We sell drives to builders of presses, lifts and test rigs, who now ask for an electric cylinder to replace hydraulics.
They fit their own servo motor, switches and cables.

1. Stroke 720 mm. An overrun at homing speed must be cushioned at both ends.
2. Push 300 kN at peak and 127 kN steadily; pull 127 kN steadily. When the cylinder lies flat, its rod end also carries a 100 kg tool, centred on the rod's tip, without outside guides.
3. At least 85 mm/s at the motor's rated speed.
4. The motor gives 15 kW at 1,500 rpm, 95 N m steady and 240 N m peak. It has FF300 fixing sizes (pilot 250 mm, four M16 on a 300 mm circle), a flange 270 mm square and a shaft 48 x 110 mm with a 14 mm key. It is up to 600 mm long and weighs up to 120 kg.
5. Retracted and with the motor fitted, at most 1,850 x 400 x 670 mm. At most 550 kg without the motor.
6. The cylinder hangs from the machine by its front face alone: pilot 180 x 8 mm, four M24 on 264 x 172 mm.
7. The tool screws onto a male M95 x 2 thread, 90 mm of it free. The rod may turn by no more than 0.3 degrees.
8. At least 250,000 full double strokes at the steady force.
9. Standard magnetic switches for the T-slot of ISO 15552 profile cylinders must fit anywhere along the stroke.
10. Dusty workshops, 5 to 40 °C. Grease only, renewed without taking the cylinder apart.
11. 120 a year, at a works cost of no more than €15,000 each without motor.

## Design

**From 240 N m to 300 kN**

I start with the motor, since the customer fixes it. A screw of 20 mm lead needs 300,000 x 0.020 / 2π = 955 N m, or about 1,060 N m at 90 % efficiency. The motor peaks at 240 N m, so the ratio must be at least 4.65 after gear and belt losses. The speed sets the other limit: 85 mm/s is 255 rpm at the screw, so the ratio can't exceed 5.9. I take 5:1, which gives 300 rpm and 100 mm/s.

With estimated efficiencies of 0.90 for the screw, 0.97 for the gears and 0.98 for the belt, 240 N m pushes with about 320 kN and 95 N m with about 127 kN. The steady figure has no slack.

**Where the motor goes**

In line, the rod, barrel and bearings take 1,452 mm, the reducer and adapter 294 and the motor 600. That is 2,346 mm against the 1,850 allowed. So I fold the drive: reducer and motor lie above the barrel, and a toothed belt joins them to the screw behind it. The length is then 1,662 mm.

The belt could do the reduction too, but even from a 28-tooth pulley, about the smallest for a 14 mm pitch, a 5:1 drive needs a second pulley 620 mm across, and the width allowed is 400. I keep the belt at 1:1 and use one planetary stage. Sun, planets and ring have 18, 27 and 72 teeth: 1 + 72/18 = 5.

Both pulleys have 45 teeth. At their pitch radius of 100.3 mm, the belt pulls 1,060 / 0.1003 = 10.6 kN. With 36 teeth it would pull 13.2 kN, more than a 50 mm polyurethane belt with carbon cord may carry (13 kN). The 1,190 mm belt sets the centres at 280 mm. The motor's half height and the barrel's come to 135 + 112.5 = 247.5 mm, so there is room between them.

**Screw and thrust**

250,000 double strokes are 18 million turns. At 127 kN that asks for a dynamic rating of 127 x 18^(1/3) = 333 kN. An 80 x 20 ball screw has 403 kN and lasts (403/127)³ = 32 million turns. A roller screw would also do, but the cost aim rules it out.

The push goes into a spherical roller thrust bearing 29415 and a shoulder in the bearing block. For the pull I first think of the ribs on the cylindrical roller bearings, but ribs aren't made for 127 kN. A second thrust bearing, a 29317, takes it and lasts (380/127)^(10/3) = 39 million turns. Six springs keep both thrust bearings loaded at rest. The two roller bearings, 87 mm apart, take the belt's pull: about 19 kN at the rear one and 9 kN at the front one, before pretension.

**A barrel that switches can see through**

A steel tube would screen the magnets from the switches. The barrel is therefore a 6063 extrusion, 225 mm square, with the switch slots in the profile. The bore is skived and honed to 180 mm. At peak push the barrel is in tension: 300 kN over about 22,000 mm² at its tapped ends is 14 MPa. Four M24 screws at each end take 75 kN each, 212 MPa, and have at least 48 mm of thread in the aluminium.

Front flange and bearing block are C45, flame-cut and milled. If the whole 480 kg hung at the rear end, 1.47 m back, the upper two mounting bolts would each take another 20 kN. With the thrust that is 95 kN, or 270 MPa in an M24.

**Keeping the rod straight and stopping its twist**

The rod is a tube, 140 mm outside and 100 inside, so that the screw can run into it. A bronze bush in the flange and two PTFE bands on the piston guide it. Fully out, the 100 kg tool hangs 970 mm ahead of the bush's middle, and the far band is 153 mm behind it. The tool puts 981 x 970 / 153 = 6.2 kN on that band, and the rod's own weight brings it to about 8 kN, or 1.8 MPa.

The screw's 1,060 N m tries to turn the rod. Profiled rails would hold it, but they cost far more than two bars of 18 mm bright key steel in the barrel wall. A bronze block round the nut runs on them at about 13 MPa. Its slots are 18.2 mm wide, which leaves 0.14 degrees, or 0.17 with a bar at the bottom of its tolerance.

Between 20 and 40 °C the barrel outgrows the bars by about 0.2 mm, and full thrust stretches it by another 0.2. I bed the bars in 0.5 mm of elastic polyurethane, which can shear with that, and leave 0.5 mm at each end for shrinkage.

The travel has 5 mm spare at each end, then a polyurethane buffer 15 mm thick. At the steady force the front buffer sees about 18 MPa. The rear one sees about 22, because the counterbores of the nut's screws interrupt the plate that meets it.

**The reducer, built for 120 a year**

At peak each planet pin carries 2 x 240 / (3 x 0.018) = 8.9 kN, so I hold the pins at both ends, in the carrier and in a plate. Sun and planets are hobbed and case hardened. Their flanks stay unground to save cost, with backlash to absorb the distortion. The ring is broached in heat-treated steel and not quenched afterwards.

The output housing is sand-cast iron. The motor adapter is sand-cast aluminium, since milling it would start from a 25 kg block. Both castings need draft and machining stock, and their patterns pay off at this volume. Most of the hollow turned pieces start as tube. One pulley design serves both shafts, and one seal sleeve serves three places. The belt housing is two plates and a frame, milled from 6061.

The reducer slides 4 mm each way in slots. A jack bolt on the bearing block lifts it to tension the belt.

**Bought parts, grease and leads**

Ball screw, belt, bearings, seals, needle cages, magnets and fasteners are bought. No cable moves with the rod: the motor's leads go straight to the cabinet, and the switches drop into the barrel's slots.

A nipple under the block feeds the screw's bearings and one in the flange feeds the rod bush. Behind the breather plug under the barrel, the nut's nipple appears when the rod is home, and the guide slots' nipple appears 23 mm further out. Two plugs serve the gears.

The input hub's two ball bearings are open, since shielded ones would keep their first fill. A nipple in the input housing leads into the room between them and the hub's seal, so fresh grease has to pass through both on its way to the gears.

The bush on the screw's tip is shut in by the rod and would keep its first fill too. Its nipple is sunk in the rod end's collar. From there a 4 mm way runs back inside the rod's wall, and a slanted hole, drilled through the rod's open mouth, brings it into the bore 77.5 mm behind the rod's front edge. That is where the middle of the bush's groove stands at home. A ring groove in the collar's face joins the holes of rod end and rod at whatever angle the thread comes tight. At home this nipple is 62 mm ahead of the front face, so a machine plate thicker than 50 mm needs a gap beside it.

**Assembly and service**

The thrust bearing and rear buffer go into the block first. Guide block, piston and stop plate are bolted to the nut, and the screw is pressed in. The other bearings follow from behind. Then come rod, barrel with its bars, drive plate and front flange. The reducer is built apart and hung on the plate, and pulleys, belt, frame and cover follow, with the adapter last. For a belt change the cover comes off with two jacking threads, and the pulleys' rear flanges unscrew.

**Check against the brief**

1. Stroke: met, 720 mm. Cushioning at homing speed: to be tested, once the builders name that speed and their motor's inertia. At full speed the buffers aren't enough, and the switches must stop the drive.
2. Peak push: about 320 kN by calculation. Steady force: 127 kN with no slack, and not shown, since seal and guide friction isn't in the sum; a ratio nearer 5.9 has to be worked out. Both rest on estimated efficiencies, so to be tested. The 100 kg tool: met if the tape is bronze-filled, which its order must say: 1.8 MPa on the band against about 15.
3. Speed: met, 100 mm/s against 85.
4. Motor: met for the square flange. A round FF300 flange of 350 mm would foul the barrel by 7.5 mm. The motor's weight puts 1,177 N x 0.59 m = 700 N m on the reducer's foot, about 2 kN a screw.
5. Size: met, 1,662 x 350 x 602 mm within 1,850 x 400 x 670. Mass: met by estimate, 480 kg of 550.
6. Front face: met, with pilot and threads as given, and 95 kN a bolt against about 180 kN of clamping in class 8.8.
7. Rod thread: met, M95 x 2 with 90 mm free. Twist: 0.17 degrees of free play; what the slots' tolerance and the elastic bed add under torque is to be tested, and may be at most 0.13. Each bar takes 6.3 kN beside the wall, so the bed's strength must be calculated first.
8. Life: the screw reaches about 440,000 double strokes and both thrust bearings more. Belt and gears are to be tested, and the unground flanks are the weak spot. Tooth stresses and the guide slots' wear over 250,000 x 1.44 m = 360 km need sums before that.
9. Switches: they fit along the whole barrel. The magnets are about 20 mm away, so switching is to be tested.
10. Dust and temperature: wiper, seals and a filtered breather are fitted; to be tested. At the steady force and full speed about 15 kW x 0.14 = 2.1 kW turns to heat, so the warm-up has to be worked out for the builders' duty. Regreasing: not met yet for the output shaft's tapered bearings, which lie off the way between the two plugs. These need their own nipple in the output housing, which isn't in the model yet. Elsewhere nothing has to come apart. Whether the grease reaches the bush on the screw's tip and the input hub's two ball bearings through their nipples is to be tested.
11. Cost: not costed; quotes and shop hours must be added up before release. The castings, key-steel bars, unground flanks and shared pieces serve it.

The screw back-drives, so an upright load hangs on the motor's brake. If the belt breaks, it falls. The manual must therefore forbid upright loads unless the machine has a catch that grips the load itself as soon as it starts to fall. Whether lift builders will fit that catch and a braked motor is still to be asked.

design.py (build123d, millimetres) builds the pieces and their assembly, and ends with product, the parts list, where each made piece names the folder of its shop programs. Its other words: bodies: what moves as one, the first standing still; joins: how the copies of a body hold; joints: a tree, each at 0 in the pose drawn; stops: copies that meet at the end of a range; couples: gears, screws, belts and cables; order: each copy with the way it comes from, and how far; show: about six seconds of the product at work; stands: false if it is held, hung or bolted down; mounted: what a wall, door or bench holds; planet: wheels on a carrier; part_of: the larger machine; yearly: how many are made in a year; spec: the ratings, loads, sizes and flows of such a product; tools: tool points with their payload; unit: two parts of one bought reducer or screw; tolerances: datums, sizes and fits that matter, by piece. Part 1 of 3:

FILE: design.py
"""Folded servo electric cylinder, frame 720 mm stroke, 5:1 planetary reducer, sold without a motor.

Every piece is built along its own z. In the product that axis lies along +x, toward the belt housing,
and the piece's y points up, toward the reducer.
"""
from math import acos, asin, cos, degrees, hypot, pi, radians, sin, sqrt, tan

from build123d import *


# ---------------------------------------------------------------- main sizes
STROKE, SPARE, LEAD = 720, 5, 20
CENTRES, SCREW_Z = 280, 146
REDUCER_Z = SCREW_Z + CENTRES
EDGE = 1  # lead-in of bores, spigots and shaft ends
BREAK = 0.5  # chamfer of the cut edges that a hand meets
PRESS, SLIP, BEARING_FIT, PILOT_PLAY = 0.09, 0.04, 0.02, 0.14  # on the diameter, taken on the shaft
PITCH = {4: 0.7, 6: 1, 8: 1.25, 10: 1.5, 12: 1.75, 14: 2, 16: 2, 20: 2.5, 24: 3}  # ISO coarse threads
CLEAR = {4: 4.5, 6: 6.6, 8: 9, 10: 11, 12: 13.5, 14: 15.5, 16: 17.5, 24: 26}
FINE, RELIEF_W, RELIEF = 2, 6, 3  # pitch of the large threads; width and depth (on the diameter) of their reliefs

# ---------------------------------------------------------------- barrel
BARREL_W, BARREL_R, BARREL_L, BORE = 225, 18, STROKE + 330, 180
SLOT_GAP, SLOT_W, SLOT_DEPTH = 84, 13, 5
SWITCH_NECK, SWITCH_LIP, SWITCH_W, SWITCH_H, SWITCH_R = 5.3, 1.2, 6.5, 4.6, 1.5  # the floor has the T-slot of ISO 15552 profile cylinders, for switches that drop in from above
TIE, TIE_GAP, TIE_TAP, TIE_HEAD = 24, 172, 60, 40
TIE_CORE = 16  # as extruded; each end is drilled out true to the finished bore
PORT_X, PORT, PORT_PITCH = -292, 33, 2  # DIN 908 plug, through which the barrel breathes
BAR_W, BAR_IN, BAR_MITRE = 18, 80, 45  # guide bars of square key steel; their mitred ends tuck under the two spigots
BAR_END_PLAY = 0.5  # at each spigot, so that the barrel is free to shrink
BAR_BED, GUIDE_SLOT = 0.5, BAR_W + 0.2  # the bars' bed of elastic two-part polyurethane adhesive; the slots that run on them leave 0.14 degrees of twist
ORING_D, ORING_CORD, ORING_GROOVE_W, ORING_GROOVE_H = 200, 5, 6.6, 4

# ---------------------------------------------------------------- front flange
FLANGE_W, FLANGE_T, FLANGE_R, FLANGE_SINK = 310, 60, 6, 25
PILOT_D, PILOT_H = 180, 8
MOUNT, MOUNT_GAP, MOUNT_MOUTH = 24, 264, 28
FRONT_SPIGOT, SPIGOT_D = 25, BORE - 0.1
SEAL_D, WIPER_H, WIPER_SEAT, LAND_D, LAND_L, ROD_SEAL_H = 155, 10, 12, 141, 8, 14
BUSH_D, BUSH_SHRINK = 160, 0.1  # the bush's bore closes by so much when it is pressed in
LAND_Z = WIPER_SEAT - PILOT_H
BUSH_Z = LAND_Z + LAND_L + ROD_SEAL_H
BUSH_L = FLANGE_T + FRONT_SPIGOT - BUSH_Z
BUSH_FEED_Z, BUSH_FEED_FLOOR, BUSH_GROOVE_W, BUSH_GROOVE_H = 43, 143, 6, 1.5  # a sunk nipple in the flange's far edge greases the bush
BUFFER_D, BUFFER_BORE, BUFFER_T, BUFFER_GIVE = 179, 146, 15, 6  # polyurethane of 95 Shore A, with room to bulge; it gives so far before steel meets steel
NOTCH_W, NOTCH_R, NOTCH_FLOOR = 22, 3.5, BAR_IN - 2  # the buffers' room for the guide bars
BUFFER_SEAT_T, BUFFER_SEAT_BORE = 6, 144  # it backs the rear buffer over the thrust bearing's room
BUFFER_SCREW, BUFFER_PCD, BUFFER_HEAD, BUFFER_SINK, BUFFER_TAP = 4, 168, 8, 10, 17

# ---------------------------------------------------------------- bearing block
BLOCK_L, BLOCK_R = 148, 16
REAR_SPIGOT, WEB_L, WEB_D, THRUST_SEAT = 10, 20, 118, 160.5
JOURNAL = 75
THRUST_D, THRUST_H, THRUST_WASHER_H = 160, 51, 33  # 29415, for push
SPRINGS, SPRING_PCD, SPRING_D, SPRING_ROD, SPRING_POCKET, SPRING_L = 6, 145, 10, 5, 10.5, 20  # free length 25: together they keep 1.1 kN on the 29415
TENSION_D, TENSION_BORE, TENSION_H, TENSION_WASHER_H = 150, 85, 39, 24.5  # 29317, for pull
CUP_D = TENSION_D + 0.5  # the housing washer is free in this bore and takes no radial load
CUP_T, CUP_BORE, CUP_STEP_D, CUP_STEP_L, CUP_FEED_Z = 9, 120, 141, 6, 3.5
TENSION_COLLAR_D, TENSION_COLLAR_T = 118, 8
ROLLER_D, ROLLER_W, RIB_GAP = 130, 31, 0.5  # NJ2215; their inner ribs stand clear and take no thrust
ROLLER_CLIP = (133, 2.65, 2.5)  # groove diameter, groove width, ring: SB 130
RETAINER_D, RETAINER_T, RETAINER_SPIGOT, RETAINER_LIP, RETAINER_LIP_D = 186, 50, 8, 4, 100
RETAINER_SCREW, RETAINER_PCD, RETAINER_TAP = 8, 166, 17
M8_HEAD, M8_SINK = 14, 9  # counterbore for ISO 4762 M8
SLEEVE_D, SLEEVE_L, LIP_SEAL_D, LIP_SEAL_W = 90, 26, 115, 12  # DIN 3760 seal 90 x 115 x 12
NIPPLE, NIPPLE_X, NIPPLE_PITCH, NIPPLE_TAP, GREASE_WAY = 16, -73, 1.5, 14, 6
SMALL_WAY, CUP_WAY_R = 4, 72  # the grease goes round the cup's step and in between the bearings
JACK, JACK_X, JACK_L, JACK_TAP = 20, -31, 60, 22  # its head lifts the reducer to tension the belt
PAD_D, PAD_H, PAD_PIN, PAD_PIN_L, PAD_SEAT_R, PAD_SPOT = 16, 13, 8, 8, 100, 17  # DIN 6321 rest pad under the reducer, over the jack's axis

# ---------------------------------------------------------------- stations along x, rod retracted
BLOCK_X = -BLOCK_L
BARREL_X = BLOCK_X - BARREL_L
FLANGE_X = BARREL_X - FLANGE_T
PULLEY_X = 56
REAR_ROLLER_X = PULLEY_X - SLEEVE_L - ROLLER_W + RIB_GAP
TENSION_X = REAR_ROLLER_X - RIB_GAP - TENSION_COLLAR_T - TENSION_H
CUP_X = TENSION_X - CUP_T
ROLLER_X = CUP_X - ROLLER_W
WEB_X = ROLLER_X - WEB_L
THRUST_X = WEB_X - THRUST_H
SPACER_L = ROLLER_X + RIB_GAP - THRUST_X - THRUST_WASHER_H
BUFFER_SEAT_X = BLOCK_X - REAR_SPIGOT - BUFFER_SEAT_T
REAR_BUFFER_X = BUFFER_SEAT_X - BUFFER_T
FRONT_BUFFER_X = BARREL_X + FRONT_SPIGOT
BAR_R, BAR_L = BAR_IN + BAR_W / 2, BARREL_L - FRONT_SPIGOT - REAR_SPIGOT - 2 * BAR_END_PLAY  # along its middle

# ---------------------------------------------------------------- ball screw 80 x 20 with a DIN 69051 flange nut
SCREW_D, BALL, BALL_CIRCLE, COLLAR_D, COLLAR_L = 80, 12.7, 82, 115, 20
NUT_D, NUT_L, NUT_FLANGE_D, NUT_FLANGE_T, NUT_FLATS, NUT_PCD = 125, 210, 165, 25, 130, 145
NUT_SCREW, NUT_SCREW_L, NUT_TAP, NUT_HEAD, NUT_SINK = 12, 130, 24, 20, 12.5
GUIDE_L, STOP_PLATE_D, STOP_PLATE_T, STOP_PLATE_BORE, STOP_PLATE_LIP = 80, 177, 18, 118, 3
PISTON_D, PISTON_BORE, PISTON_SPIGOT, PISTON_SLOT = 178, 84, 36, 22
BAND_W, BAND_T, BAND_ZS = 25, 3, (10, 91)
MAGNET_W, MAGNET_T, MAGNET_Z = 15, 6, 55  # in the bronze guide block, where no steel shorts its field
FEED, FEED_PITCH, FEED_WELL, FEED_FLOOR = 8, 1, 18, 72  # the sunk grease nipples
GUIDE_FEED_Z, GUIDE_GROOVE_D, GUIDE_POCKET = 38, 129, 22  # the port uncovers the nut's nipple at home, and the slots' nipple 23 further out
SLOT_FLOOR = BAR_IN - 1
NUT_X = REAR_BUFFER_X - SPARE - STOP_PLATE_T - NUT_FLANGE_T  # the flange's bearing face
GUIDE_X = NUT_X - GUIDE_L
PISTON_X = FRONT_BUFFER_X + BUFFER_T + STROKE + SPARE
PISTON_L = GUIDE_X - PISTON_X
NUT_ROOM_Z = NUT_X + NUT_FLANGE_T - NUT_L - 1 - PISTON_X
TIP_D, STOP_D, STOP_T, TIP_BUSH_D, TIP_BUSH_L, TIP_THREAD_L = 50, 92, 8, 99.7, 24, 16
TIP_RELIEF_D, TIP_RELIEF_W = 47.7, 3  # the tip's thread runs out under the bush
VENTS, VENT_D, VENT_Z, VENT_PCD = 3, 6, 10, 82  # the rod's inside breathes through the tip bush and the piston
TIP_GROOVE_W, TIP_GROOVE_H = 6, 2  # it holds grease for the rod's honed bore
TIP_BOSS_D, TIP_BOSS_L = 70, 3  # it keeps the stop ring off the bush's vents
STOP_X = PISTON_X - PISTON_SPIGOT - STROKE - SPARE - BUFFER_GIVE - STOP_T
SCREW_X = STOP_X - TIP_BUSH_L - TIP_THREAD_L

# ---------------------------------------------------------------- rod and rod end
ROD_D, ROD_PLAY, ROD_OUT = 140, 0.12, 41
ROD_BORE, ROD_THREAD, END_SPIGOT = 100, 110, 40
END_THREAD, END_FREE, END_COLLAR, END_CHAMFER = 95, 90, 33, 3
LOCKNUT_T, HOOK_W, HOOK_DEPTH, HOOK_START = 30, 14, 6, 30
HOOK_R = 3.2  # the hook slots' corners are round
LOCK_SCREW, LOCK_SCREW_L = 12, 16
ROD_X = FLANGE_X - ROD_OUT
ROD_L = PISTON_X - ROD_X
END_SHOULDER = END_FREE + LOCKNUT_T
TIP_X = ROD_X - END_COLLAR - END_SHOULDER
END_FEED_Z, END_FEED_FLOOR, END_GROOVE_H, ROD_WAY_R = END_SHOULDER + 12, 58, 2, 62.5  # a sunk nipple in the rod end greases the tip bush through the rod's wall
TIP_GROOVE_Z = STOP_X - (TIP_BUSH_L + TIP_BOSS_L) / 2 - ROD_X  # where the tip bush's groove stands in the rod at home

# ---------------------------------------------------------------- belt housing
CASE_W, CASE_H, CASE_R, PLATE_T, FRAME_T, COVER_T, SEAM = 350, 602, 1, 36, 138, 36, 0.8
CASE_Y = CASE_H / 2 - SCREW_Z  # its middle, above the screw
CASE_SCREW, CASE_SCREW_GAP, CASE_SCREW_STEP, CASE_HEAD, CASE_SINK, CASE_TAP = 14, 304, 279, 24, 15, 34
WINDOW_W, WINDOW_H, WINDOW_R = 260, 542, 40
DOWEL_D, DOWEL_L, DOWEL_STEP, DOWEL_PROUD, DOWEL_SLIP = 12, 30, 140, 8, 12.1  # tight in the frame, free in plate and cover
DOWEL_SEAT, DOWEL_HOLE = DOWEL_L - DOWEL_PROUD, DOWEL_PROUD + 2
LIFT_SCREW, LIFT_STEP = 12, 110  # threads that jack the cover off the frame
TIE_SINK, TIE_SEAT, TIE_WASHER_D, TIE_WASHER_BORE, TIE_WASHER_T = 16, 46, 44, 25, 4  # ISO 7089 washers spread the thrust on the aluminium
TAKE_UP, SLIDE_NUT_W, SLIDE_NUT_L, SLIDE_NUT_T, SLIDE_NUT_R = 4, 36, 24, 16, 6  # the reducer slides so far each way
NUT_POCKET_W, NUT_POCKET_L = SLIDE_NUT_W + 1, SLIDE_NUT_L + 2 * TAKE_UP + 1
KEEPER_W, KEEPER_L, KEEPER_T, KEEPER_R, KEEPER_OFFSET = 56, 216, 2, 6, 8  # a strip holds each pair of nuts in their pockets
KEEPER_HOLE, KEEPER_SCREW_OFFSET, KEEPER_SCREW_GAP = 26, 25, 100

# ---------------------------------------------------------------- belt drive, HTD 14M
# The belt pulls 10.6 kN at full thrust, 210 N a mm of width: it needs polyurethane teeth and carbon cord, which bear about 260.
TEETH, BELT_PITCH, BELT_W, BELT_BACK, PITCH_LINE = 45, 14, 50, 3.9, 1.4
PULLEY_R = TEETH * BELT_PITCH / (2 * pi) - PITCH_LINE
GROOVE_R, TOOTH_TIP_R, BELT_TOOTH_R = 4.6, 1.6, 4.2
PULLEY_L, PULLEY_FACE, PULLEY_HUB, PULLEY_PILOT = 86, 56, 120, 145
RIM_D, RIM_T, RIM_SCREW, RIM_PCD, RIM_TAP = 212, 3, 6, 168, 12
SEAT_D, KEY_W, KEY_H, KEY_L, KEY_SHAFT, KEY_HUB = 70, 20, 12, 80, 7.5, 4.9  # DIN 6885
SHAFT_THREAD, JOURNAL_END, SHAFT_END_X = 65, PULLEY_X - 2, PULLEY_X + PULLEY_L + 29
KEY_X, SHAFT_SEAT = PULLEY_X + PULLEY_L / 2 - 1, SEAT_D + 0.03  # n6: the end nut draws the pulley on and clamps it against the bearings' stack

# ---------------------------------------------------------------- reducer, 220 frame
FOOT_W, FOOT_T, FOOT_CUT, FOOT_PCD, FOOT_SCREW, FOOT_PILOT_D, FOOT_PILOT_H = 220, 22, 19, 240, 16, 180, 20
NECK_D, NECK_R, BODY_D, BAND_X, BAND_EDGE, JOINT_X = 202, 6, 214, -83, 3, -120
INPUT_L, INPUT_NECK_D, INPUT_NECK_L = 50, 182, 26
BODY_SCREW, BODY_PCD, BODY_TAP = 8, 197, 23
FILLER, FILLER_PITCH, FILLER_TAP = 16, 1.5, 16  # DIN 906 plug
FILLER_ANGLES, FILLER_WAY_R = (180, 0), 66  # both ways open beside the gears: grease goes in at one, air and old grease leave by the far one
MODULE, SUN_TEETH, PLANET_TEETH, RING_TEETH, SHIFT, BACKLASH = 2, 18, 27, 72, 0.2, 0.07
RATIO = 1 + RING_TEETH / SUN_TEETH
ORBIT = MODULE * (SUN_TEETH + PLANET_TEETH) / 2
RING_D, RING_W, RING_PIN, RING_PIN_L, RING_GROOVE = 180, 40, 6, 40, 6.3  # the pins lie half in the housing and half in the ring
PLANET_W, PIN_D, PIN_DEPTH, WASHER_D, WASHER_T, CAGE_W = 35.8, 25, 14, 42, 1, 17.8
PIN_FIT, NEEDLE, NEEDLE_PLAY = 0.015, 2.5, 0.035  # the m6 pin is the needles' inner race
PLANET_BORE = PIN_D + PIN_FIT + 2 * NEEDLE + NEEDLE_PLAY
PIN_CAP, PIN_KNOCK_OUT = 8, 10  # the pins end in blind seats of the carrier plate
PIN_SEAT, PIN_POSITION = PIN_D + 0.03, 0.02  # the plate slips over the three pressed pins; the zone that each seat of plate and carrier is bored in
CARRIER_D, CARRIER_T, POST_H, POST_IN, PLANET_ROOM = 136, 18, 38, 46, 62
CARRIER_PLATE_T, CARRIER_PLATE_BORE, POST_SCREW, POST_PCD, POST_TAP, POST_HEAD = 12, 46, 10, 104, 22, 22.8
TAPER_D, TAPER_W, TAPER_CUP, TAPER_WEB, TAPER_WEB_D, GEAR_ROOM_D = 115, 25, 19, 16, 104, 156  # 32015; the gears' room clears the planets' tips by 4
CENTRE_HOLE = 7  # deep, for the tailstock and the grinder
CARRIER_X = BAND_X + WASHER_T  # the face that the planets run against
TAPER_X = CARRIER_X + CARRIER_T + 2
OUTER_TAPER_X = TAPER_X + TAPER_W + TAPER_WEB
SUN_FACE, SUN_NECK_D, SUN_NECK_L, SUN_NECK_R, SUN_SHANK_D, SUN_SHANK_L, SUN_PRESS = 37, 25, 17, 2, 32, 34, 0.064  # the shank is t6 in an H6 bore
SUN_X = BAND_X - SUN_FACE - SUN_NECK_L - SUN_SHANK_L
HUB_BEARING_D, HUB_JOURNAL, HUB_BEARING_W, HUB_BEARING_X = 110, 70, 20, -184  # 6014
HUB_FIT = 0.012  # j6: the sun's shank swells this seat, so its bearings have C3 clearance
HUB_SEAL_D, HUB_NECK_D, HUB_SEAL_W, HUB_WEB_D, INPUT_ROOM = 100, 80, 10, 96, 14
BORE_CLIP, SHAFT_CLIP = (112.5, 2.15, 2), (67, 2.65, 2.5)  # groove diameter, groove width, ring: SB 110, DIN 471 70
HUB_X, HUB_D, HUB_HEAD, HUB_FLAT, SLIT = -234, 110, 28, 47, 3
MOTOR_SHAFT, MOTOR_KEY_W, MOTOR_KEY_H, MOTOR_BORE_L = 48, 14, 3.8, 52  # IEC 60072 shaft 48 x 110
SAW_D, SAW_END, CROSS_SLIT = 100, 13, 10  # the slits' saw, where its centre stops, and what the cross slit leaves
CLAMP_SCREW, CLAMP_OFFSET, CLAMP_SEAT, CLAMP_HEAD = 12, 40, 13, 20
BALANCE_D, BALANCE_DEPTH, BALANCE_ANGLE, BALANCE_STEP = 18, 18, 148, 34  # three holes in the rim offset the flat and the screw's room, to grade G6.3
HUB_L = SUN_X + SUN_SHANK_L + 1 - HUB_X

# ---------------------------------------------------------------- motor adapter
ADAPTER_W, ADAPTER_T, ADAPTER_CUT, ADAPTER_WALL, DRAFT, POCKET_DRAFT = 310, 98, 33, 9, 1, 2
ADAPTER_X = JOINT_X - INPUT_L - INPUT_NECK_L - ADAPTER_T
MOTOR_PILOT, MOTOR_SCREW, MOTOR_PCD = 250, 16, 300  # IEC 60072 flange FF300, whose holes lie 22 inside the corner bosses' middles
MOTOR_PILOT_L, WELL_D, WELL_L, MOTOR_TAP, MOTOR_BOSS, MOTOR_BOSS_PCD = 24, 246, 47, 36, 36, 345
ADAPTER_BORE, ADAPTER_SPIGOT, INNER_RING_D, OUTER_RING_D, RIB, WEB_POCKET_D = 134, 6, 152, 274, 10, 240
ADAPTER_FIT = ADAPTER_BORE - 2 * SLIP  # the input housing's ground spigot keeps motor and hub in line
ADAPTER_SCREW, ADAPTER_PCD, ADAPTER_BOSS, ADAPTER_HEAD, ADAPTER_SINK, ADAPTER_TAP = 10, 164, 38, 22, 20, 23
BOSS_ANGLES = (15, 105, 150, 195, 285, 330)
CORNER_POCKET_L, ADAPTER_FLOOR, POCKET_R, FLOOR_R, CAST_STOCK = 55, 10, 5.5, 3, 3
ACCESS, ACCESS_PITCH, ACCESS_TAP = 24, 1.5, 16
CLAMP_X = HUB_X + HUB_HEAD / 2


# ---------------------------------------------------------------- hole patterns
def polar(radius, angle):
    return radius * cos(radians(angle)), radius * sin(radians(angle))


def bolt_circle(pcd, count, start=0):
    return [polar(pcd / 2, start + 360 * k / count) for k in range(count)]


def four_corners(wide, high):
    return [(sx * wide / 2, sy * high / 2) for sx, sy in ((1, 1), (-1, 1), (-1, -1), (1, -1))]


TIE_HOLES = four_corners(TIE_GAP, TIE_GAP)
MOUNT_HOLES = four_corners(MOUNT_GAP, TIE_GAP)
BUFFER_HOLES = bolt_circle(BUFFER_PCD, 4, 45)
RETAINER_HOLES = bolt_circle(RETAINER_PCD, 6)
SPRING_HOLES = bolt_circle(SPRING_PCD, SPRINGS)
NUT_HOLES = [polar(NUT_PCD / 2, side + step) for side in (90, 270) for step in (-45, -15, 15, 45)]
CASE_HOLES = [(side * CASE_SCREW_GAP / 2, CASE_Y + side * row * CASE_SCREW_STEP) for side in (1, -1) for row in (-1, 0, 1)]
DOWEL_HOLES = [(side * CASE_SCREW_GAP / 2, CASE_Y + side * DOWEL_STEP) for side in (1, -1)]
LIFT_HOLES = [(side * CASE_SCREW_GAP / 2, CASE_Y + side * LIFT_STEP) for side in (1, -1)]
RIM_HOLES = bolt_circle(RIM_PCD, 6, 30)
FOOT_HOLES = bolt_circle(FOOT_PCD, 4, 45)
FOOT_SLOTS = [(x, y + CENTRES) for x, y in FOOT_HOLES]
KEEPER_HOLES = [FOOT_HOLES[0], FOOT_HOLES[3]]
KEEPER_SCREWS = [(FOOT_HOLES[0][0] + KEEPER_SCREW_OFFSET, side * KEEPER_SCREW_GAP / 2) for side in (1, -1)]
KEEPER_TAPS = [(side * x, y + CENTRES) for side in (1, -1) for x, y in KEEPER_SCREWS]
BODY_HOLES = bolt_circle(BODY_PCD, 8, 22.5)
RING_PINS = bolt_circle(RING_D, 4)
PLANETS = bolt_circle(2 * ORBIT, 3)
POST_HOLES = bolt_circle(POST_PCD, 3, 60)
MOTOR_HOLES = bolt_circle(MOTOR_PCD, 4, 45)
ADAPTER_HOLES = [polar(ADAPTER_PCD / 2, angle) for angle in BOSS_ANGLES]
LOCK_ANGLES = [HOOK_START + 120 * k for k in range(3)]


# ---------------------------------------------------------------- features that many pieces share
def chamfered(corners):
    """The points (diameter, z) of a closed run of corners (diameter, z) or (diameter, z, chamfer)."""
    points = []
    for before, (d, z, *size), after in zip(corners[-1:] + corners[:-1], corners, corners[1:] + corners[:1]):
        if not size:
            points.append((d, z))
            continue
        for other in (before, after):
            share = size[0] / hypot((other[0] - d) / 2, other[1] - z)
            points.append((d + (other[0] - d) * share, z + (other[1] - z) * share))
    return points


def half_section(outside, inside=None):
    """The section of a turned piece. Both runs of corners go along +z; a solid piece has no inside."""
    inside = inside or [(0, outside[0][1]), (0, outside[-1][1])]
    with BuildSketch(Plane.XZ) as section:
        Polygon(*[(d / 2, z) for d, z in chamfered(outside + inside[::-1])], align=None)
    return section.sketch


def ring(outer, inner, length, edge=0.5):
    """Outside and inside of a plain ring with broken edges."""
    return [(outer, 0, edge), (outer, length, edge)], [(inner, 0, edge), (inner, length, edge)]


def groove(d, floor, start, width):
    return [(d, start), (floor, start), (floor, start + width), (d, start + width)]


def facing(z, way):
    """The end face at z, seen from +z (way 1) or from -z (way -1)."""
    return Plane((0, 0, z), x_dir=(1, 0, 0), z_dir=(0, 0, way))


def on_face(z, way, points):
    return [facing(z, way).location * Pos(x, way * y) for x, y in points]


def on_side(angle, radius, z, offset=0):
    """A place on the side that looks toward angle."""
    return Location(Plane(Vector(*polar(radius, angle), z) + Vector(*polar(offset, angle + 90), 0), x_dir=(0, 0, 1), z_dir=(*polar(1, angle), 0)))


def hole(d, depth):
    Cylinder(d / 2, depth, align=(Align.CENTER, Align.CENTER, Align.MAX), mode=Mode.SUBTRACT)


def countersink(d, mouth):
    Cone(d / 2, mouth / 2, (mouth - d) / 2, align=(Align.CENTER, Align.CENTER, Align.MAX), mode=Mode.SUBTRACT)


def break_mouth(d):
    countersink(d, d + 2 * BREAK)


def drill_point(d):
    Cone(0, d / 2, 0.3 * d, align=(Align.CENTER, Align.CENTER, Align.MAX), mode=Mode.SUBTRACT)


def core_depth(depth, pitch):
    return depth + 2.5 * pitch


def tapped_hole(size, depth, pitch=None):
    pitch = pitch or PITCH[size]
    hole(size, depth)
    hole(core_size(size, pitch), core_depth(depth, pitch))


def core_size(size, pitch):
    return round(size - pitch + 0.001, 1)


def screw_hole(size, through, head, sink):
    hole(CLEAR[size], through)
    hole(head, sink)


def hex_socket(flats, depth, z):
    with BuildSketch(Plane.XY.offset(z)) as socket:
        RegularPolygon(flats / 2, 6, major_radius=False)
    extrude(socket.sketch, -depth, mode=Mode.SUBTRACT)


def rounded_plate(wide, high, radius, y=0):
    with BuildSketch() as outline:
        with Locations((0, y)):
            RectangleRounded(wide, high, radius)
    return outline.sketch


def cut_square(wide, cut):
    with BuildSketch() as outline:
        Rectangle(wide, wide)
        chamfer(outline.vertices(), cut)
    return outline.sketch


def end_edges(part):
    faces = part.faces().sort_by(Axis.Z)
    return faces[0].edges() + faces[-1].edges()


def flank_points(teeth, shift, thinning, tip, root, count):
    """(radius, angle from the tooth's middle) up one involute flank, pressure angle 20 degrees."""
    pressure, pitch_r = radians(20), MODULE * teeth / 2
    base = pitch_r * cos(pressure)
    half = (MODULE * (pi / 2 + 2 * shift * tan(pressure)) - thinning) / (2 * pitch_r) + tan(pressure) - pressure
    foot = max(base, root)
    radii = [foot + (tip - foot) * k / (count - 1) for k in range(count)]
    return [(r, degrees(half - tan(acos(base / r)) + acos(base / r))) for r in radii]


def gear_radii(teeth, shift, addendum=1, dedendum=1.25):
    return MODULE * (teeth / 2 + shift + addendum), MODULE * (teeth / 2 + shift - dedendum)


def gear_outline(teeth, shift, thinning, tip, root, start=0):
    flank, step = flank_points(teeth, shift, thinning, tip, root, 3), 360 / teeth
    with BuildSketch() as outline:
        with BuildLine():
            for middle in (start + step * k for k in range(teeth)):
                for side in (-1, 1):
                    ThreePointArc(*[polar(r, middle + side * a) for r, a in flank])
                    if flank[0][0] > root:
                        Line(polar(root, middle + side * flank[0][1]), polar(flank[0][0], middle + side * flank[0][1]))
                ThreePointArc(*[polar(tip, middle + side * flank[-1][1]) for side in (-1, 0, 1)])
                ThreePointArc(*[polar(root, middle + a) for a in (flank[0][1], step / 2, step - flank[0][1])])
        make_face()
    return outline.sketch


# ---------------------------------------------------------------- barrel and its two ends
def barrel_section(bore=BORE):
    inward = (Align.MAX, Align.CENTER)
    with BuildSketch() as switch_slot:
        Rectangle(2 * SLOT_DEPTH, SLOT_W)
        Rectangle(SLOT_DEPTH + SWITCH_LIP + SWITCH_R, SWITCH_NECK, align=inward)
        with Locations((-SLOT_DEPTH - SWITCH_LIP, 0)):
            Rectangle(SWITCH_H, SWITCH_W, align=inward)
        fillet(switch_slot.vertices().group_by(Axis.X)[0], SWITCH_R)
    with BuildSketch() as section:
        RectangleRounded(BARREL_W, BARREL_W, BARREL_R)
        Circle(bore / 2, mode=Mode.SUBTRACT)
        with PolarLocations(BARREL_W / 2, 4), GridLocations(0, SLOT_GAP, 1, 2):
            add(switch_slot.sketch, mode=Mode.SUBTRACT)
        fillet([v for v in section.vertices() if max(abs(v.X), abs(v.Y)) > BARREL_W / 2 - 0.01 and min(abs(v.X), abs(v.Y)) < SLOT_GAP], 1.5)
        with PolarLocations(BAR_R, 2):
            Rectangle(BAR_W + 2 * BAR_BED, BAR_W + 2 * BAR_BED, mode=Mode.SUBTRACT)
        with Locations(*TIE_HOLES):
            Circle(TIE_CORE / 2, mode=Mode.SUBTRACT)
    return section.sketch


def make_barrel():
    with BuildPart() as barrel:
        extrude(rounded_plate(BARREL_W, BARREL_W, BARREL_R), BARREL_L)
        chamfer(end_edges(barrel), BREAK)
        extrude(barrel_section(), BARREL_L, mode=Mode.INTERSECT)
        for z, way in ((0, -1), (BARREL_L, 1)):
            with Locations(*on_face(z, way, TIE_HOLES)):
                tapped_hole(TIE, TIE_TAP)
                with Locations((0, 0, -core_depth(TIE_TAP, PITCH[TIE]))):
                    drill_point(core_size(TIE, PITCH[TIE]))
            with Locations(facing(z, way)):
                countersink(BORE, BORE + EDGE)
        with Locations(on_side(270, BARREL_W / 2, PORT_X - BARREL_X)):
            hole(PORT, BARREL_W / 2)
    return barrel.part


def make_guide_bar():
    tip = BAR_W / 2 * tan(radians(BAR_MITRE))
    with BuildPart() as bar:
        with BuildSketch(Plane.XZ):
            Polygon((BAR_IN, tip), (BAR_IN + BAR_W, -tip), (BAR_IN + BAR_W, BAR_L + tip), (BAR_IN, BAR_L - tip), align=None)
        extrude(amount=BAR_W / 2, both=True)
    return bar.part


def o_ring_groove(z, way):
    with BuildSketch(facing(z, way)) as channel:
        Circle(ORING_D / 2 + ORING_GROOVE_W)
        Circle(ORING_D / 2, mode=Mode.SUBTRACT)
    extrude(channel.sketch, -ORING_GROOVE_H, mode=Mode.SUBTRACT)


def make_front_flange():
    back = FLANGE_T + FRONT_SPIGOT
    bores = [(SEAL_D, -PILOT_H), (SEAL_D, LAND_Z), (LAND_D, LAND_Z), (LAND_D, LAND_Z + LAND_L), (SEAL_D, LAND_Z + LAND_L),
             (SEAL_D, BUSH_Z), (BUSH_D, BUSH_Z), (BUSH_D, back)]
    with BuildPart() as flange:
        extrude(rounded_plate(FLANGE_W, BARREL_W, FLANGE_R), FLANGE_T)
        chamfer(end_edges(flange), EDGE)
        revolve(half_section([(PILOT_D, -PILOT_H, EDGE), (PILOT_D, 0), (SPIGOT_D, 0), (SPIGOT_D, back, EDGE)]))
        revolve(half_section(bores), mode=Mode.SUBTRACT)
        for z, way, d in ((-PILOT_H, -1, SEAL_D), (back, 1, BUSH_D)):
            with Locations(facing(z, way)):
                countersink(d, d + 2 * EDGE)
        o_ring_groove(FLANGE_T, 1)
        with Locations(*on_face(0, -1, TIE_HOLES)):
            screw_hole(TIE, FLANGE_T, TIE_HEAD, FLANGE_SINK)
            break_mouth(TIE_HEAD)
        with Locations(*on_face(0, -1, MOUNT_HOLES), *on_face(FLANGE_T, 1, MOUNT_HOLES)):
            hole(MOUNT, FLANGE_T)
            countersink(MOUNT, MOUNT_MOUTH)
        with Locations(*on_face(back, 1, BUFFER_HOLES)):
            tapped_hole(BUFFER_SCREW, BUFFER_TAP)
        with Locations(on_side(0, FLANGE_W / 2, BUSH_FEED_Z)):
            hole(FEED_WELL, FLANGE_W / 2 - BUSH_FEED_FLOOR)
            break_mouth(FEED_WELL)
        with Locations(on_side(0, BUSH_FEED_FLOOR, BUSH_FEED_Z)):
            hole(FEED, FEED)
            hole(core_size(FEED, FEED_PITCH), BUSH_FEED_FLOOR - ROD_D / 2)
    return flange.part


def with_groove(corners, floor, middle, width):
    """A plain ring's outside or inside, with one groove."""
    return [corners[0], *groove(corners[0][0], floor, middle - width / 2, width), corners[1]]


BUSH_HOLES = [on_side(angle, BUSH_D / 2, BUSH_FEED_Z - BUSH_Z) for angle in (90, 270)]
ROD_BUSH = [with_groove(corners, floor, BUSH_FEED_Z - BUSH_Z, BUSH_GROOVE_W)
            for corners, floor in zip(ring(BUSH_D + PRESS, ROD_D + BUSH_SHRINK, BUSH_L, EDGE), (BUSH_D - 2 * BUSH_GROOVE_H, ROD_D + 2 * BUSH_GROOVE_H))]


def make_rod_bush():
    with BuildPart() as bush:
        revolve(half_section(*ROD_BUSH))
        with Locations(*BUSH_HOLES):
            hole(SMALL_WAY, BUSH_D / 4)
    return bush.part


def buffer_outline():
    with BuildSketch() as outline:
        Circle(BUFFER_D / 2)
        with PolarLocations(BORE / 2 + NOTCH_R, 2):
            RectangleRounded(BORE + 2 * (NOTCH_R - NOTCH_FLOOR), NOTCH_W, NOTCH_R, mode=Mode.SUBTRACT)
    return outline.sketch


def make_buffer():
    with BuildPart() as buffer:
        extrude(buffer_outline(), BUFFER_T)
        with Locations(facing(BUFFER_T, 1)):
            hole(BUFFER_BORE, BUFFER_T)
        with Locations(*on_face(BUFFER_T, 1, BUFFER_HOLES)):
            screw_hole(BUFFER_SCREW, BUFFER_T, BUFFER_HEAD, BUFFER_SINK)
    return buffer.part


def make_buffer_seat():
    with BuildPart() as seat:
        extrude(buffer_outline(), BUFFER_SEAT_T)
        Hole(BUFFER_SEAT_BORE / 2)
        with Locations(*BUFFER_HOLES):
            Hole(CLEAR[BUFFER_SCREW] / 2)
    return seat.part


def make_bearing_block():
    web, cup = WEB_X - BLOCK_X, CUP_X - BLOCK_X
    bores = [(THRUST_SEAT, -REAR_SPIGOT), (THRUST_SEAT, web), (WEB_D, web), (WEB_D, web + WEB_L), (ROLLER_D, web + WEB_L), (ROLLER_D, cup), (CUP_D, cup), (CUP_D, BLOCK_L)]
    with BuildPart() as block:
        extrude(rounded_plate(BARREL_W, BARREL_W, BLOCK_R), BLOCK_L)
        chamfer(end_edges(block), BREAK)
        revolve(half_section([(SPIGOT_D, -REAR_SPIGOT, EDGE), (SPIGOT_D, 0)]))
        revolve(half_section(bores), mode=Mode.SUBTRACT)
        for z, way, d in ((-REAR_SPIGOT, -1, THRUST_SEAT), (cup, 1, ROLLER_D), (BLOCK_L, 1, CUP_D)):
            with Locations(facing(z, way)):
                countersink(d, d + EDGE)
        with Locations(*on_face(web, -1, SPRING_HOLES)):
            hole(SPRING_POCKET, SPRING_L)
        o_ring_groove(0, -1)
        with Locations(*on_face(BLOCK_L, 1, TIE_HOLES)):
            hole(CLEAR[TIE], BLOCK_L)
        with Locations(*on_face(BLOCK_L, 1, RETAINER_HOLES)):
            tapped_hole(RETAINER_SCREW, RETAINER_TAP)
        with Locations(*on_face(-REAR_SPIGOT, -1, BUFFER_HOLES)):
            tapped_hole(BUFFER_SCREW, BUFFER_TAP)
        with Locations(on_side(90, BARREL_W / 2, JACK_X - BLOCK_X)):
            tapped_hole(JACK, JACK_TAP)
        with Locations(on_side(270, BARREL_W / 2, NIPPLE_X - BLOCK_X)):
            tapped_hole(NIPPLE, NIPPLE_TAP, NIPPLE_PITCH)
            hole(GREASE_WAY, BARREL_W / 2 - CUP_WAY_R + SMALL_WAY / 2)
        with Locations(*on_face(cup, 1, [(0, -CUP_WAY_R)])):
            hole(SMALL_WAY, CUP_X - NIPPLE_X)
    return block.part


CUP_FIT = CUP_D - SLIP
TENSION_CUP = ([(CUP_STEP_D, 0, 0.5), (CUP_STEP_D, CUP_STEP_L), (CUP_FIT, CUP_STEP_L, 0.5), (CUP_FIT, CUP_T, 0.5)], [(CUP_BORE, 0, 0.5), (CUP_BORE, CUP_T, 0.5)])
CUP_HOLES = [on_side(angle, CUP_STEP_D / 2, CUP_FEED_Z) for angle in (0, 180)]


def make_tension_cup():
    with BuildPart() as cup:
        revolve(half_section(*TENSION_CUP))
        with Locations(*CUP_HOLES):
            hole(SMALL_WAY, CUP_STEP_D / 4)
    return cup.part


TENSION_SLEEVE_L, TENSION_SEAT = REAR_ROLLER_X - CUP_X - 2 * RIB_GAP, TENSION_BORE + BEARING_FIT
TENSION_COLLAR_Z = TENSION_SLEEVE_L - TENSION_COLLAR_T
TENSION_SLEEVE = ([(TENSION_SEAT, 0, 0.5), (TENSION_SEAT, TENSION_COLLAR_Z), (TENSION_COLLAR_D, TENSION_COLLAR_Z, 0.5), (TENSION_COLLAR_D, TENSION_SLEEVE_L - 1),
                   (96, TENSION_SLEEVE_L - 1), (96, TENSION_SLEEVE_L)], [(JOURNAL + 0.1, 0, 0.5), (JOURNAL + 0.1, TENSION_SLEEVE_L, 0.5)])


def make_tension_sleeve():
    with BuildPart() as sleeve:
        revolve(half_section(*TENSION_SLEEVE))
    return sleeve.part


RETAINER = ([(CUP_FIT, -RETAINER_SPIGOT, EDGE), (CUP_FIT, 0), (RETAINER_D - PILOT_PLAY, 0, 0.5), (RETAINER_D - PILOT_PLAY, RETAINER_T, EDGE)],
            [(ROLLER_D, -RETAINER_SPIGOT, EDGE), *groove(ROLLER_D, ROLLER_CLIP[0], REAR_ROLLER_X - ROLLER_CLIP[1], ROLLER_CLIP[1]), (ROLLER_D, REAR_ROLLER_X + ROLLER_W),
             (LIP_SEAL_D, REAR_ROLLER_X + ROLLER_W, EDGE), (LIP_SEAL_D, RETAINER_T - RETAINER_LIP), (RETAINER_LIP_D, RETAINER_T - RETAINER_LIP), (RETAINER_LIP_D, RETAINER_T, 0.5)])


def make_retainer():
    with BuildPart() as retainer:
        revolve(half_section(*RETAINER))
        with Locations(*on_face(RETAINER_T, 1, RETAINER_HOLES)):
            screw_hole(RETAINER_SCREW, RETAINER_T, M8_HEAD, M8_SINK)
    return retainer.part


BEARING_SPACER = ring(SLEEVE_D - 2, JOURNAL + 0.1, SPACER_L)  # ground to suit at assembly, so that the two thrust bearings close with no play
CONE_SPACER = ring(85, JOURNAL + 0.1, TAPER_WEB)  # ground to suit at assembly, which sets the tapered bearings' preload
SEAL_SLEEVE = ring(SLEEVE_D, JOURNAL + 0.1, SLEEVE_L, EDGE)


def make_bearing_spacer():
    with BuildPart() as spacer:
        revolve(half_section(*BEARING_SPACER))
    return spacer.part


def make_cone_spacer():
    with BuildPart() as spacer:
        revolve(half_section(*CONE_SPACER))
    return spacer.part


def make_seal_sleeve():
    with BuildPart() as sleeve:
        revolve(half_section(*SEAL_SLEEVE))
    return sleeve.part


# ---------------------------------------------------------------- what slides
def threaded_socket(mouth, depth, way):
    """The rod's thread, relief and bore from one end inward."""
    run = [(ROD_THREAD, 0, EDGE), (ROD_THREAD, depth - 2), (ROD_THREAD + 1, depth - 2), (ROD_THREAD + 1, depth + RELIEF_W - 2), (ROD_BORE, depth + RELIEF_W - 2)]
    return [(d, mouth + way * z, *size) for d, z, *size in run][::way]


ROD = ([(ROD_D - ROD_PLAY, 0, EDGE), (ROD_D - ROD_PLAY, ROD_L, EDGE)], threaded_socket(0, END_SPIGOT, 1) + threaded_socket(ROD_L, PISTON_SPIGOT, -1))


def make_rod():
    with BuildPart() as rod:
        revolve(half_section(*ROD))
        with Locations(*on_face(0, -1, [(ROD_WAY_R, 0)])):
            hole(SMALL_WAY, TIP_GROOVE_Z + ROD_WAY_R - ROD_BORE / 2 + SMALL_WAY / 2)
        with Locations(Pos(0, 0, TIP_GROOVE_Z - ROD_BORE / 2) * Rot(0, -135, 0)):  # drilled through the open mouth
            hole(SMALL_WAY, ROD_WAY_R * sqrt(2))
    return rod.part


END_BACK = END_SHOULDER + END_COLLAR
ROD_END = ([(END_THREAD, 0, END_CHAMFER), *groove(END_THREAD, END_THREAD - RELIEF, END_SHOULDER - RELIEF_W, RELIEF_W)[:3],
            (ROD_D, END_SHOULDER, EDGE), (ROD_D, END_BACK, EDGE),
            (2 * ROD_WAY_R + SMALL_WAY, END_BACK), (2 * ROD_WAY_R + SMALL_WAY, END_BACK - END_GROOVE_H),  # the grease finds the rod's hole at any angle
            (2 * ROD_WAY_R - SMALL_WAY, END_BACK - END_GROOVE_H), (2 * ROD_WAY_R - SMALL_WAY, END_BACK),
            *groove(ROD_THREAD, ROD_THREAD - RELIEF, END_BACK, RELIEF_W)[1:], (ROD_THREAD, END_BACK + END_SPIGOT, FINE)], None)


def make_rod_end():
    with BuildPart() as end:
        revolve(half_section(*ROD_END))
        with Locations(on_side(0, ROD_D / 2, END_FEED_Z)):
            hole(FEED_WELL, ROD_D / 2 - END_FEED_FLOOR)
        with Locations(on_side(0, END_FEED_FLOOR, END_FEED_Z)):
            tapped_hole(FEED, FEED, FEED_PITCH)
            hole(SMALL_WAY, END_FEED_FLOOR - ROD_WAY_R + END_BACK - END_FEED_Z)
        with Locations(Pos(ROD_WAY_R + SMALL_WAY, 0, END_BACK + SMALL_WAY) * Rot(0, 45, 0)):
            hole(SMALL_WAY, (END_BACK + SMALL_WAY - END_FEED_Z) * sqrt(2))
    return end.part


ROD_LOCKNUT = ring(ROD_D, END_THREAD, LOCKNUT_T, 1.5)


def make_rod_locknut():
    with BuildPart() as nut:
        revolve(half_section(*ROD_LOCKNUT))
        with BuildSketch(), PolarLocations(ROD_D / 2, 4, HOOK_START):
            RectangleRounded(2 * HOOK_DEPTH, HOOK_W, HOOK_R)
        extrude(amount=LOCKNUT_T, mode=Mode.SUBTRACT)
        with Locations(*[on_side(angle, ROD_D / 2, LOCKNUT_T / 2) for angle in LOCK_ANGLES]):
            hole(LOCK_SCREW, ROD_D / 4)
    return nut.part


def bar_slots(width, length):
    with PolarLocations(SLOT_FLOOR, 2):
        Box(BORE, width, length, align=(Align.MIN, Align.CENTER, Align.MIN), mode=Mode.SUBTRACT)


BAND_FLOOR, MAGNET_FLOOR = BORE - 2 * BAND_T - 0.1, PISTON_D - 2 * MAGNET_T - 1
PISTON = ([(ROD_THREAD, -PISTON_SPIGOT, FINE), *groove(ROD_THREAD, ROD_THREAD - RELIEF, -RELIEF_W, RELIEF_W)[:3], (PISTON_D, 0, EDGE),
           *groove(PISTON_D, BAND_FLOOR, BAND_ZS[0], BAND_W), *groove(PISTON_D, BAND_FLOOR, BAND_ZS[1], BAND_W), (PISTON_D, PISTON_L, EDGE)],
          [(PISTON_BORE, -PISTON_SPIGOT, EDGE), (PISTON_BORE, NUT_ROOM_Z), (NUT_D, NUT_ROOM_Z), (NUT_D, PISTON_L, EDGE)])


def make_piston():
    with BuildPart() as piston:
        revolve(half_section(*PISTON))
        bar_slots(PISTON_SLOT, PISTON_L)
        with Locations(*[on_side(angle, SLOT_FLOOR, VENT_Z) for angle in (0, 180)]):
            hole(VENT_D, SLOT_FLOOR)
        with Locations(*on_face(PISTON_L, 1, NUT_HOLES)):
            tapped_hole(NUT_SCREW, NUT_TAP)
    return piston.part


GUIDE_BLOCK = ([(PISTON_D, 0, EDGE), *groove(PISTON_D, MAGNET_FLOOR, MAGNET_Z, MAGNET_W), (PISTON_D, GUIDE_L, EDGE)],
               with_groove([(NUT_D, 0, EDGE), (NUT_D, GUIDE_L, EDGE)], GUIDE_GROOVE_D, GUIDE_FEED_Z, GREASE_WAY))
NIPPLE_ZS = (PORT_X - GUIDE_X, GUIDE_FEED_Z)


def make_guide_block():
    with BuildPart() as block:
        revolve(half_section(*GUIDE_BLOCK))
        bar_slots(GUIDE_SLOT, GUIDE_L)
        with Locations(*on_face(GUIDE_L, 1, NUT_HOLES)):
            hole(CLEAR[NUT_SCREW], GUIDE_L)
        with Locations(*[on_side(270, PISTON_D / 2, z) for z in NIPPLE_ZS]):
            hole(FEED_WELL, PISTON_D / 2 - FEED_FLOOR)
            hole(FEED, PISTON_D / 2)
        with Locations(*[on_side(angle, PISTON_D / 2, GUIDE_FEED_Z) for angle in (0, 180)]):
            hole(GUIDE_POCKET, PISTON_D / 2 - SLOT_FLOOR)
            hole(SMALL_WAY, PISTON_D / 2)
    return block.part


STOP_PLATE = ([(STOP_PLATE_D, -STOP_PLATE_LIP, 0.5), (STOP_PLATE_D, STOP_PLATE_T, 0.5)],
              [(NUT_FLANGE_D + 0.2, -STOP_PLATE_LIP, 0.5), (NUT_FLANGE_D + 0.2, 0), (STOP_PLATE_BORE, 0), (STOP_PLATE_BORE, STOP_PLATE_T, 0.5)])


def make_stop_plate():
    with BuildPart() as plate:
        revolve(half_section(*STOP_PLATE))
        with Locations((0, 0, -STOP_PLATE_LIP)):
            bar_slots(PISTON_SLOT, STOP_PLATE_LIP + STOP_PLATE_T)
        with Locations(*on_face(STOP_PLATE_T, 1, NUT_HOLES)):
            screw_hole(NUT_SCREW, STOP_PLATE_T, NUT_HEAD, NUT_SINK)
    return plate.part


STOP_RING = ring(STOP_D, TIP_D, STOP_T)
TIP_RIM_L = TIP_BUSH_L - TIP_BOSS_L
TIP_BUSH = (with_groove([(TIP_BUSH_D, 0, EDGE), (TIP_BUSH_D, TIP_RIM_L, EDGE)], TIP_BUSH_D - 2 * TIP_GROOVE_H, TIP_RIM_L / 2, TIP_GROOVE_W)
            + [(TIP_BOSS_D, TIP_RIM_L), (TIP_BOSS_D, TIP_BUSH_L, 0.5)], [(TIP_D, 0, EDGE), (TIP_D, TIP_BUSH_L, EDGE)])
VENT_HOLES = bolt_circle(VENT_PCD, VENTS, 30)


def make_stop_ring():
    with BuildPart() as stop:
        revolve(half_section(*STOP_RING))
    return stop.part


def make_tip_bush():
    with BuildPart() as bush:
        revolve(half_section(*TIP_BUSH))
        with Locations(*on_face(0, -1, VENT_HOLES)):
            hole(VENT_D, TIP_RIM_L)
    return bush.part


# ---------------------------------------------------------------- belt housing
def case_outline():
    return rounded_plate(CASE_W, CASE_H, CASE_R, CASE_Y)


def reducer_opening():
    with BuildSketch() as opening:
        with Locations((0, CENTRES)):
            SlotCenterToCenter(2 * TAKE_UP, FOOT_PILOT_D + 0.2, rotation=90)
    return opening.sketch


def dowel_holes(z, way, d, depth):
    with Locations(*on_face(z, way, DOWEL_HOLES)):
        hole(d, depth)

def make_drive_plate():
    with BuildPart() as plate:
        extrude(case_outline(), PLATE_T)
        chamfer(end_edges(plate), SEAM)
        extrude(reducer_opening(), PLATE_T, mode=Mode.SUBTRACT)
        chamfer([edge for edge in plate.faces().sort_by(Axis.Z)[0].inner_wires()[0].edges()], EDGE)
        with Locations(facing(0, -1)):
            hole(RETAINER_D, PLATE_T)
            countersink(RETAINER_D, RETAINER_D + 2 * EDGE)
        with BuildSketch(), Locations(*FOOT_SLOTS):
            SlotCenterToCenter(2 * TAKE_UP, CLEAR[FOOT_SCREW], rotation=90)
        extrude(amount=PLATE_T, mode=Mode.SUBTRACT)
        with BuildSketch(Plane.XY.offset(PLATE_T)), Locations(*FOOT_SLOTS):
            RectangleRounded(NUT_POCKET_W, NUT_POCKET_L, SLIDE_NUT_R)
        extrude(amount=-SLIDE_NUT_T, mode=Mode.SUBTRACT)
        with Locations(*on_face(PLATE_T, 1, TIE_HOLES)):
            screw_hole(TIE, PLATE_T, TIE_SEAT, TIE_SINK)
        with Locations(*on_face(0, -1, CASE_HOLES)):
            screw_hole(CASE_SCREW, PLATE_T, CASE_HEAD, CASE_SINK)
            break_mouth(CASE_HEAD)
        dowel_holes(PLATE_T, 1, DOWEL_SLIP, DOWEL_HOLE)
        with Locations(*on_face(PLATE_T, 1, KEEPER_TAPS)):
            tapped_hole(RIM_SCREW, RIM_TAP)
    return plate.part


KEEPER_MIDDLE = (KEEPER_HOLES[0][0] + KEEPER_OFFSET, 0)


def make_nut_keeper():
    with BuildPart() as keeper:
        with BuildSketch():
            with Locations(KEEPER_MIDDLE):
                RectangleRounded(KEEPER_W, KEEPER_L, KEEPER_R)
            with Locations(*KEEPER_HOLES):
                Circle(KEEPER_HOLE / 2, mode=Mode.SUBTRACT)
            with Locations(*KEEPER_SCREWS):
                Circle(CLEAR[RIM_SCREW] / 2, mode=Mode.SUBTRACT)
        extrude(amount=KEEPER_T)
    return keeper.part


def make_slide_nut():
    with BuildPart() as nut:
        extrude(rounded_plate(SLIDE_NUT_W, SLIDE_NUT_L, SLIDE_NUT_R), SLIDE_NUT_T)
        Hole(FOOT_SCREW / 2)
    return nut.part


def make_belt_frame():
    with BuildPart() as frame:
        extrude(case_outline(), FRAME_T)
        chamfer(end_edges(frame), SEAM)
        extrude(rounded_plate(WINDOW_W, WINDOW_H, WINDOW_R, CASE_Y), FRAME_T, mode=Mode.SUBTRACT)
        for z, way in ((0, -1), (FRAME_T, 1)):
            with Locations(*on_face(z, way, CASE_HOLES)):
                tapped_hole(CASE_SCREW, CASE_TAP)
            dowel_holes(z, way, DOWEL_D, DOWEL_SEAT)
    return frame.part


def make_rear_cover():
    with BuildPart() as cover:
        extrude(case_outline(), COVER_T)
        chamfer(end_edges(cover), SEAM)
        with Locations(*on_face(COVER_T, 1, CASE_HOLES)):
            screw_hole(CASE_SCREW, COVER_T, CASE_HEAD, CASE_SINK)
            break_mouth(CASE_HEAD)
        dowel_holes(0, -1, DOWEL_SLIP, DOWEL_HOLE)
        with Locations(*on_face(COVER_T, 1, LIFT_HOLES)):
            hole(LIFT_SCREW, COVER_T)
            break_mouth(LIFT_SCREW)
    return cover.part


# ---------------------------------------------------------------- belt drive
GROOVE_CENTRE = PULLEY_R - TOOTH_TIP_R
TIP_ANGLE = 2 * degrees(asin((GROOVE_R + TOOTH_TIP_R) / (2 * GROOVE_CENTRE)))


def groove_points(angle):
    """One groove of the pulley: the rim, the end of the tip's round, the floor, and the same again."""
    centre = Vector(*polar(GROOVE_CENTRE, angle))
    flanks = [centre + (Vector(*polar(GROOVE_CENTRE, angle + side * TIP_ANGLE)) - centre).normalized() * GROOVE_R for side in (-1, 1)]
    return [polar(PULLEY_R, angle - TIP_ANGLE), (flanks[0].X, flanks[0].Y), polar(GROOVE_CENTRE - GROOVE_R, angle),
            (flanks[1].X, flanks[1].Y), polar(PULLEY_R, angle + TIP_ANGLE)]


def pulley_outline():
    step = 360 / TEETH
    with BuildSketch() as outline:
        with BuildLine():
            for angle in (step * k for k in range(TEETH)):
                rim_in, flank_in, floor, flank_out, rim_out = groove_points(angle)
                RadiusArc(rim_in, flank_in, -TOOTH_TIP_R)
                ThreePointArc(flank_in, floor, flank_out)
                RadiusArc(flank_out, rim_out, -TOOTH_TIP_R)
                RadiusArc(rim_out, polar(PULLEY_R, angle + step - TIP_ANGLE), -PULLEY_R)
        make_face()
    return outline.sketch


PULLEY_BACK = RIM_T + PULLEY_FACE


def pulley_blank(rim):
    return ([(PULLEY_PILOT, 0, 0.5), (PULLEY_PILOT, RIM_T), (rim, RIM_T), (rim, PULLEY_BACK), (PULLEY_PILOT, PULLEY_BACK),
             (PULLEY_PILOT, PULLEY_BACK + RIM_T, 0.5), (PULLEY_HUB, PULLEY_BACK + RIM_T), (PULLEY_HUB, PULLEY_L, EDGE)],
            [(SEAT_D, 0, 0.5), (SEAT_D, PULLEY_L, 0.5)])


def make_pulley():
    with BuildPart() as pulley:
        extrude(Pos(0, 0, RIM_T) * pulley_outline(), PULLEY_FACE, dir=(0, 0, 1))
        with Locations(facing(PULLEY_L, 1)):
            hole(PULLEY_HUB, PULLEY_L)
        revolve(half_section(*pulley_blank(RIM_PCD)))
        Box(SEAT_D / 2 + KEY_HUB, KEY_W, PULLEY_L, align=(Align.MIN, Align.CENTER, Align.MIN), mode=Mode.SUBTRACT)
        with Locations(*on_face(RIM_T, -1, RIM_HOLES), *on_face(PULLEY_BACK, 1, RIM_HOLES)):
            tapped_hole(RIM_SCREW, RIM_TAP)
    return pulley.part


RIM_BORE = PULLEY_PILOT + 0.4


def make_pulley_flange():
    with BuildPart() as flange:
        with BuildSketch():
            Circle(RIM_D / 2)
            Circle(RIM_BORE / 2, mode=Mode.SUBTRACT)
            with Locations(*RIM_HOLES):
                Circle(CLEAR[RIM_SCREW] / 2, mode=Mode.SUBTRACT)
        extrude(amount=RIM_T)
    return flange.part


def belt_stations():
    """Where each tooth stands on the belt's inner face; x points outward."""
    span, wrap, places = CENTRES / BELT_PITCH, TEETH / 2, []
    for k in range(round(2 * (span + wrap))):
        side, along = divmod(k, span + wrap)
        place = Pos(0, CENTRES / 2) * Rot(0, 0, 180 * side) * Pos(0, min(along, span) * BELT_PITCH - CENTRES / 2)
        places.append(place * Rot(0, 0, max(along - span, 0) * 360 / TEETH) * Pos(PULLEY_R, 0))
    return places


def make_belt():
    with BuildPart() as belt:
        with BuildSketch():
            with Locations((0, CENTRES / 2)):
                SlotCenterToCenter(CENTRES, 2 * (PULLEY_R + BELT_BACK), rotation=90)
                SlotCenterToCenter(CENTRES, 2 * PULLEY_R, rotation=90, mode=Mode.SUBTRACT)
            with Locations(*belt_stations()), Locations((-TOOTH_TIP_R, 0)):
                Circle(BELT_TOOTH_R)
        extrude(amount=BELT_W)
    return belt.part


def key_seat(z):
    with BuildSketch(Plane(on_side(0, SEAT_D / 2, z))) as seat:
        SlotOverall(KEY_L, KEY_W)
    extrude(seat.sketch, -KEY_SHAFT, mode=Mode.SUBTRACT)


def shaft_end(origin):
    """Pulley seat, relief and end thread, which the screw and the reducer's shaft have alike."""
    seat, end = PULLEY_X + PULLEY_L - 1 - origin, SHAFT_END_X - origin
    return [(JOURNAL + BEARING_FIT, JOURNAL_END - origin, EDGE), (SHAFT_SEAT, JOURNAL_END - origin), (SHAFT_SEAT, seat, 0.5),
            *groove(SHAFT_THREAD, SHAFT_THREAD - RELIEF, seat, 4)[1:], (SHAFT_THREAD, end, 1.5)]


# ---------------------------------------------------------------- reducer
OUTPUT_HOUSING = ([(BODY_D, JOINT_X, 0.5), (BODY_D, BAND_X, BAND_EDGE), (NECK_D, BAND_X), (NECK_D, -FOOT_T)],
                  [(RING_D, JOINT_X, 0.5), (RING_D, BAND_X), (GEAR_ROOM_D, BAND_X), (GEAR_ROOM_D, TAPER_X + 2), (TAPER_D, TAPER_X + 2, EDGE),
                   (TAPER_D, TAPER_X + TAPER_W), (TAPER_WEB_D, TAPER_X + TAPER_W), (TAPER_WEB_D, OUTER_TAPER_X), (TAPER_D, OUTER_TAPER_X),
                   (TAPER_D, FOOT_PILOT_H, EDGE)])


def output_housing_blank(foot):
    outside, inside = OUTPUT_HOUSING
    return outside + [(foot, -FOOT_T), (foot, 0), (FOOT_PILOT_D - SLIP, 0), (FOOT_PILOT_D - SLIP, FOOT_PILOT_H, EDGE)], inside
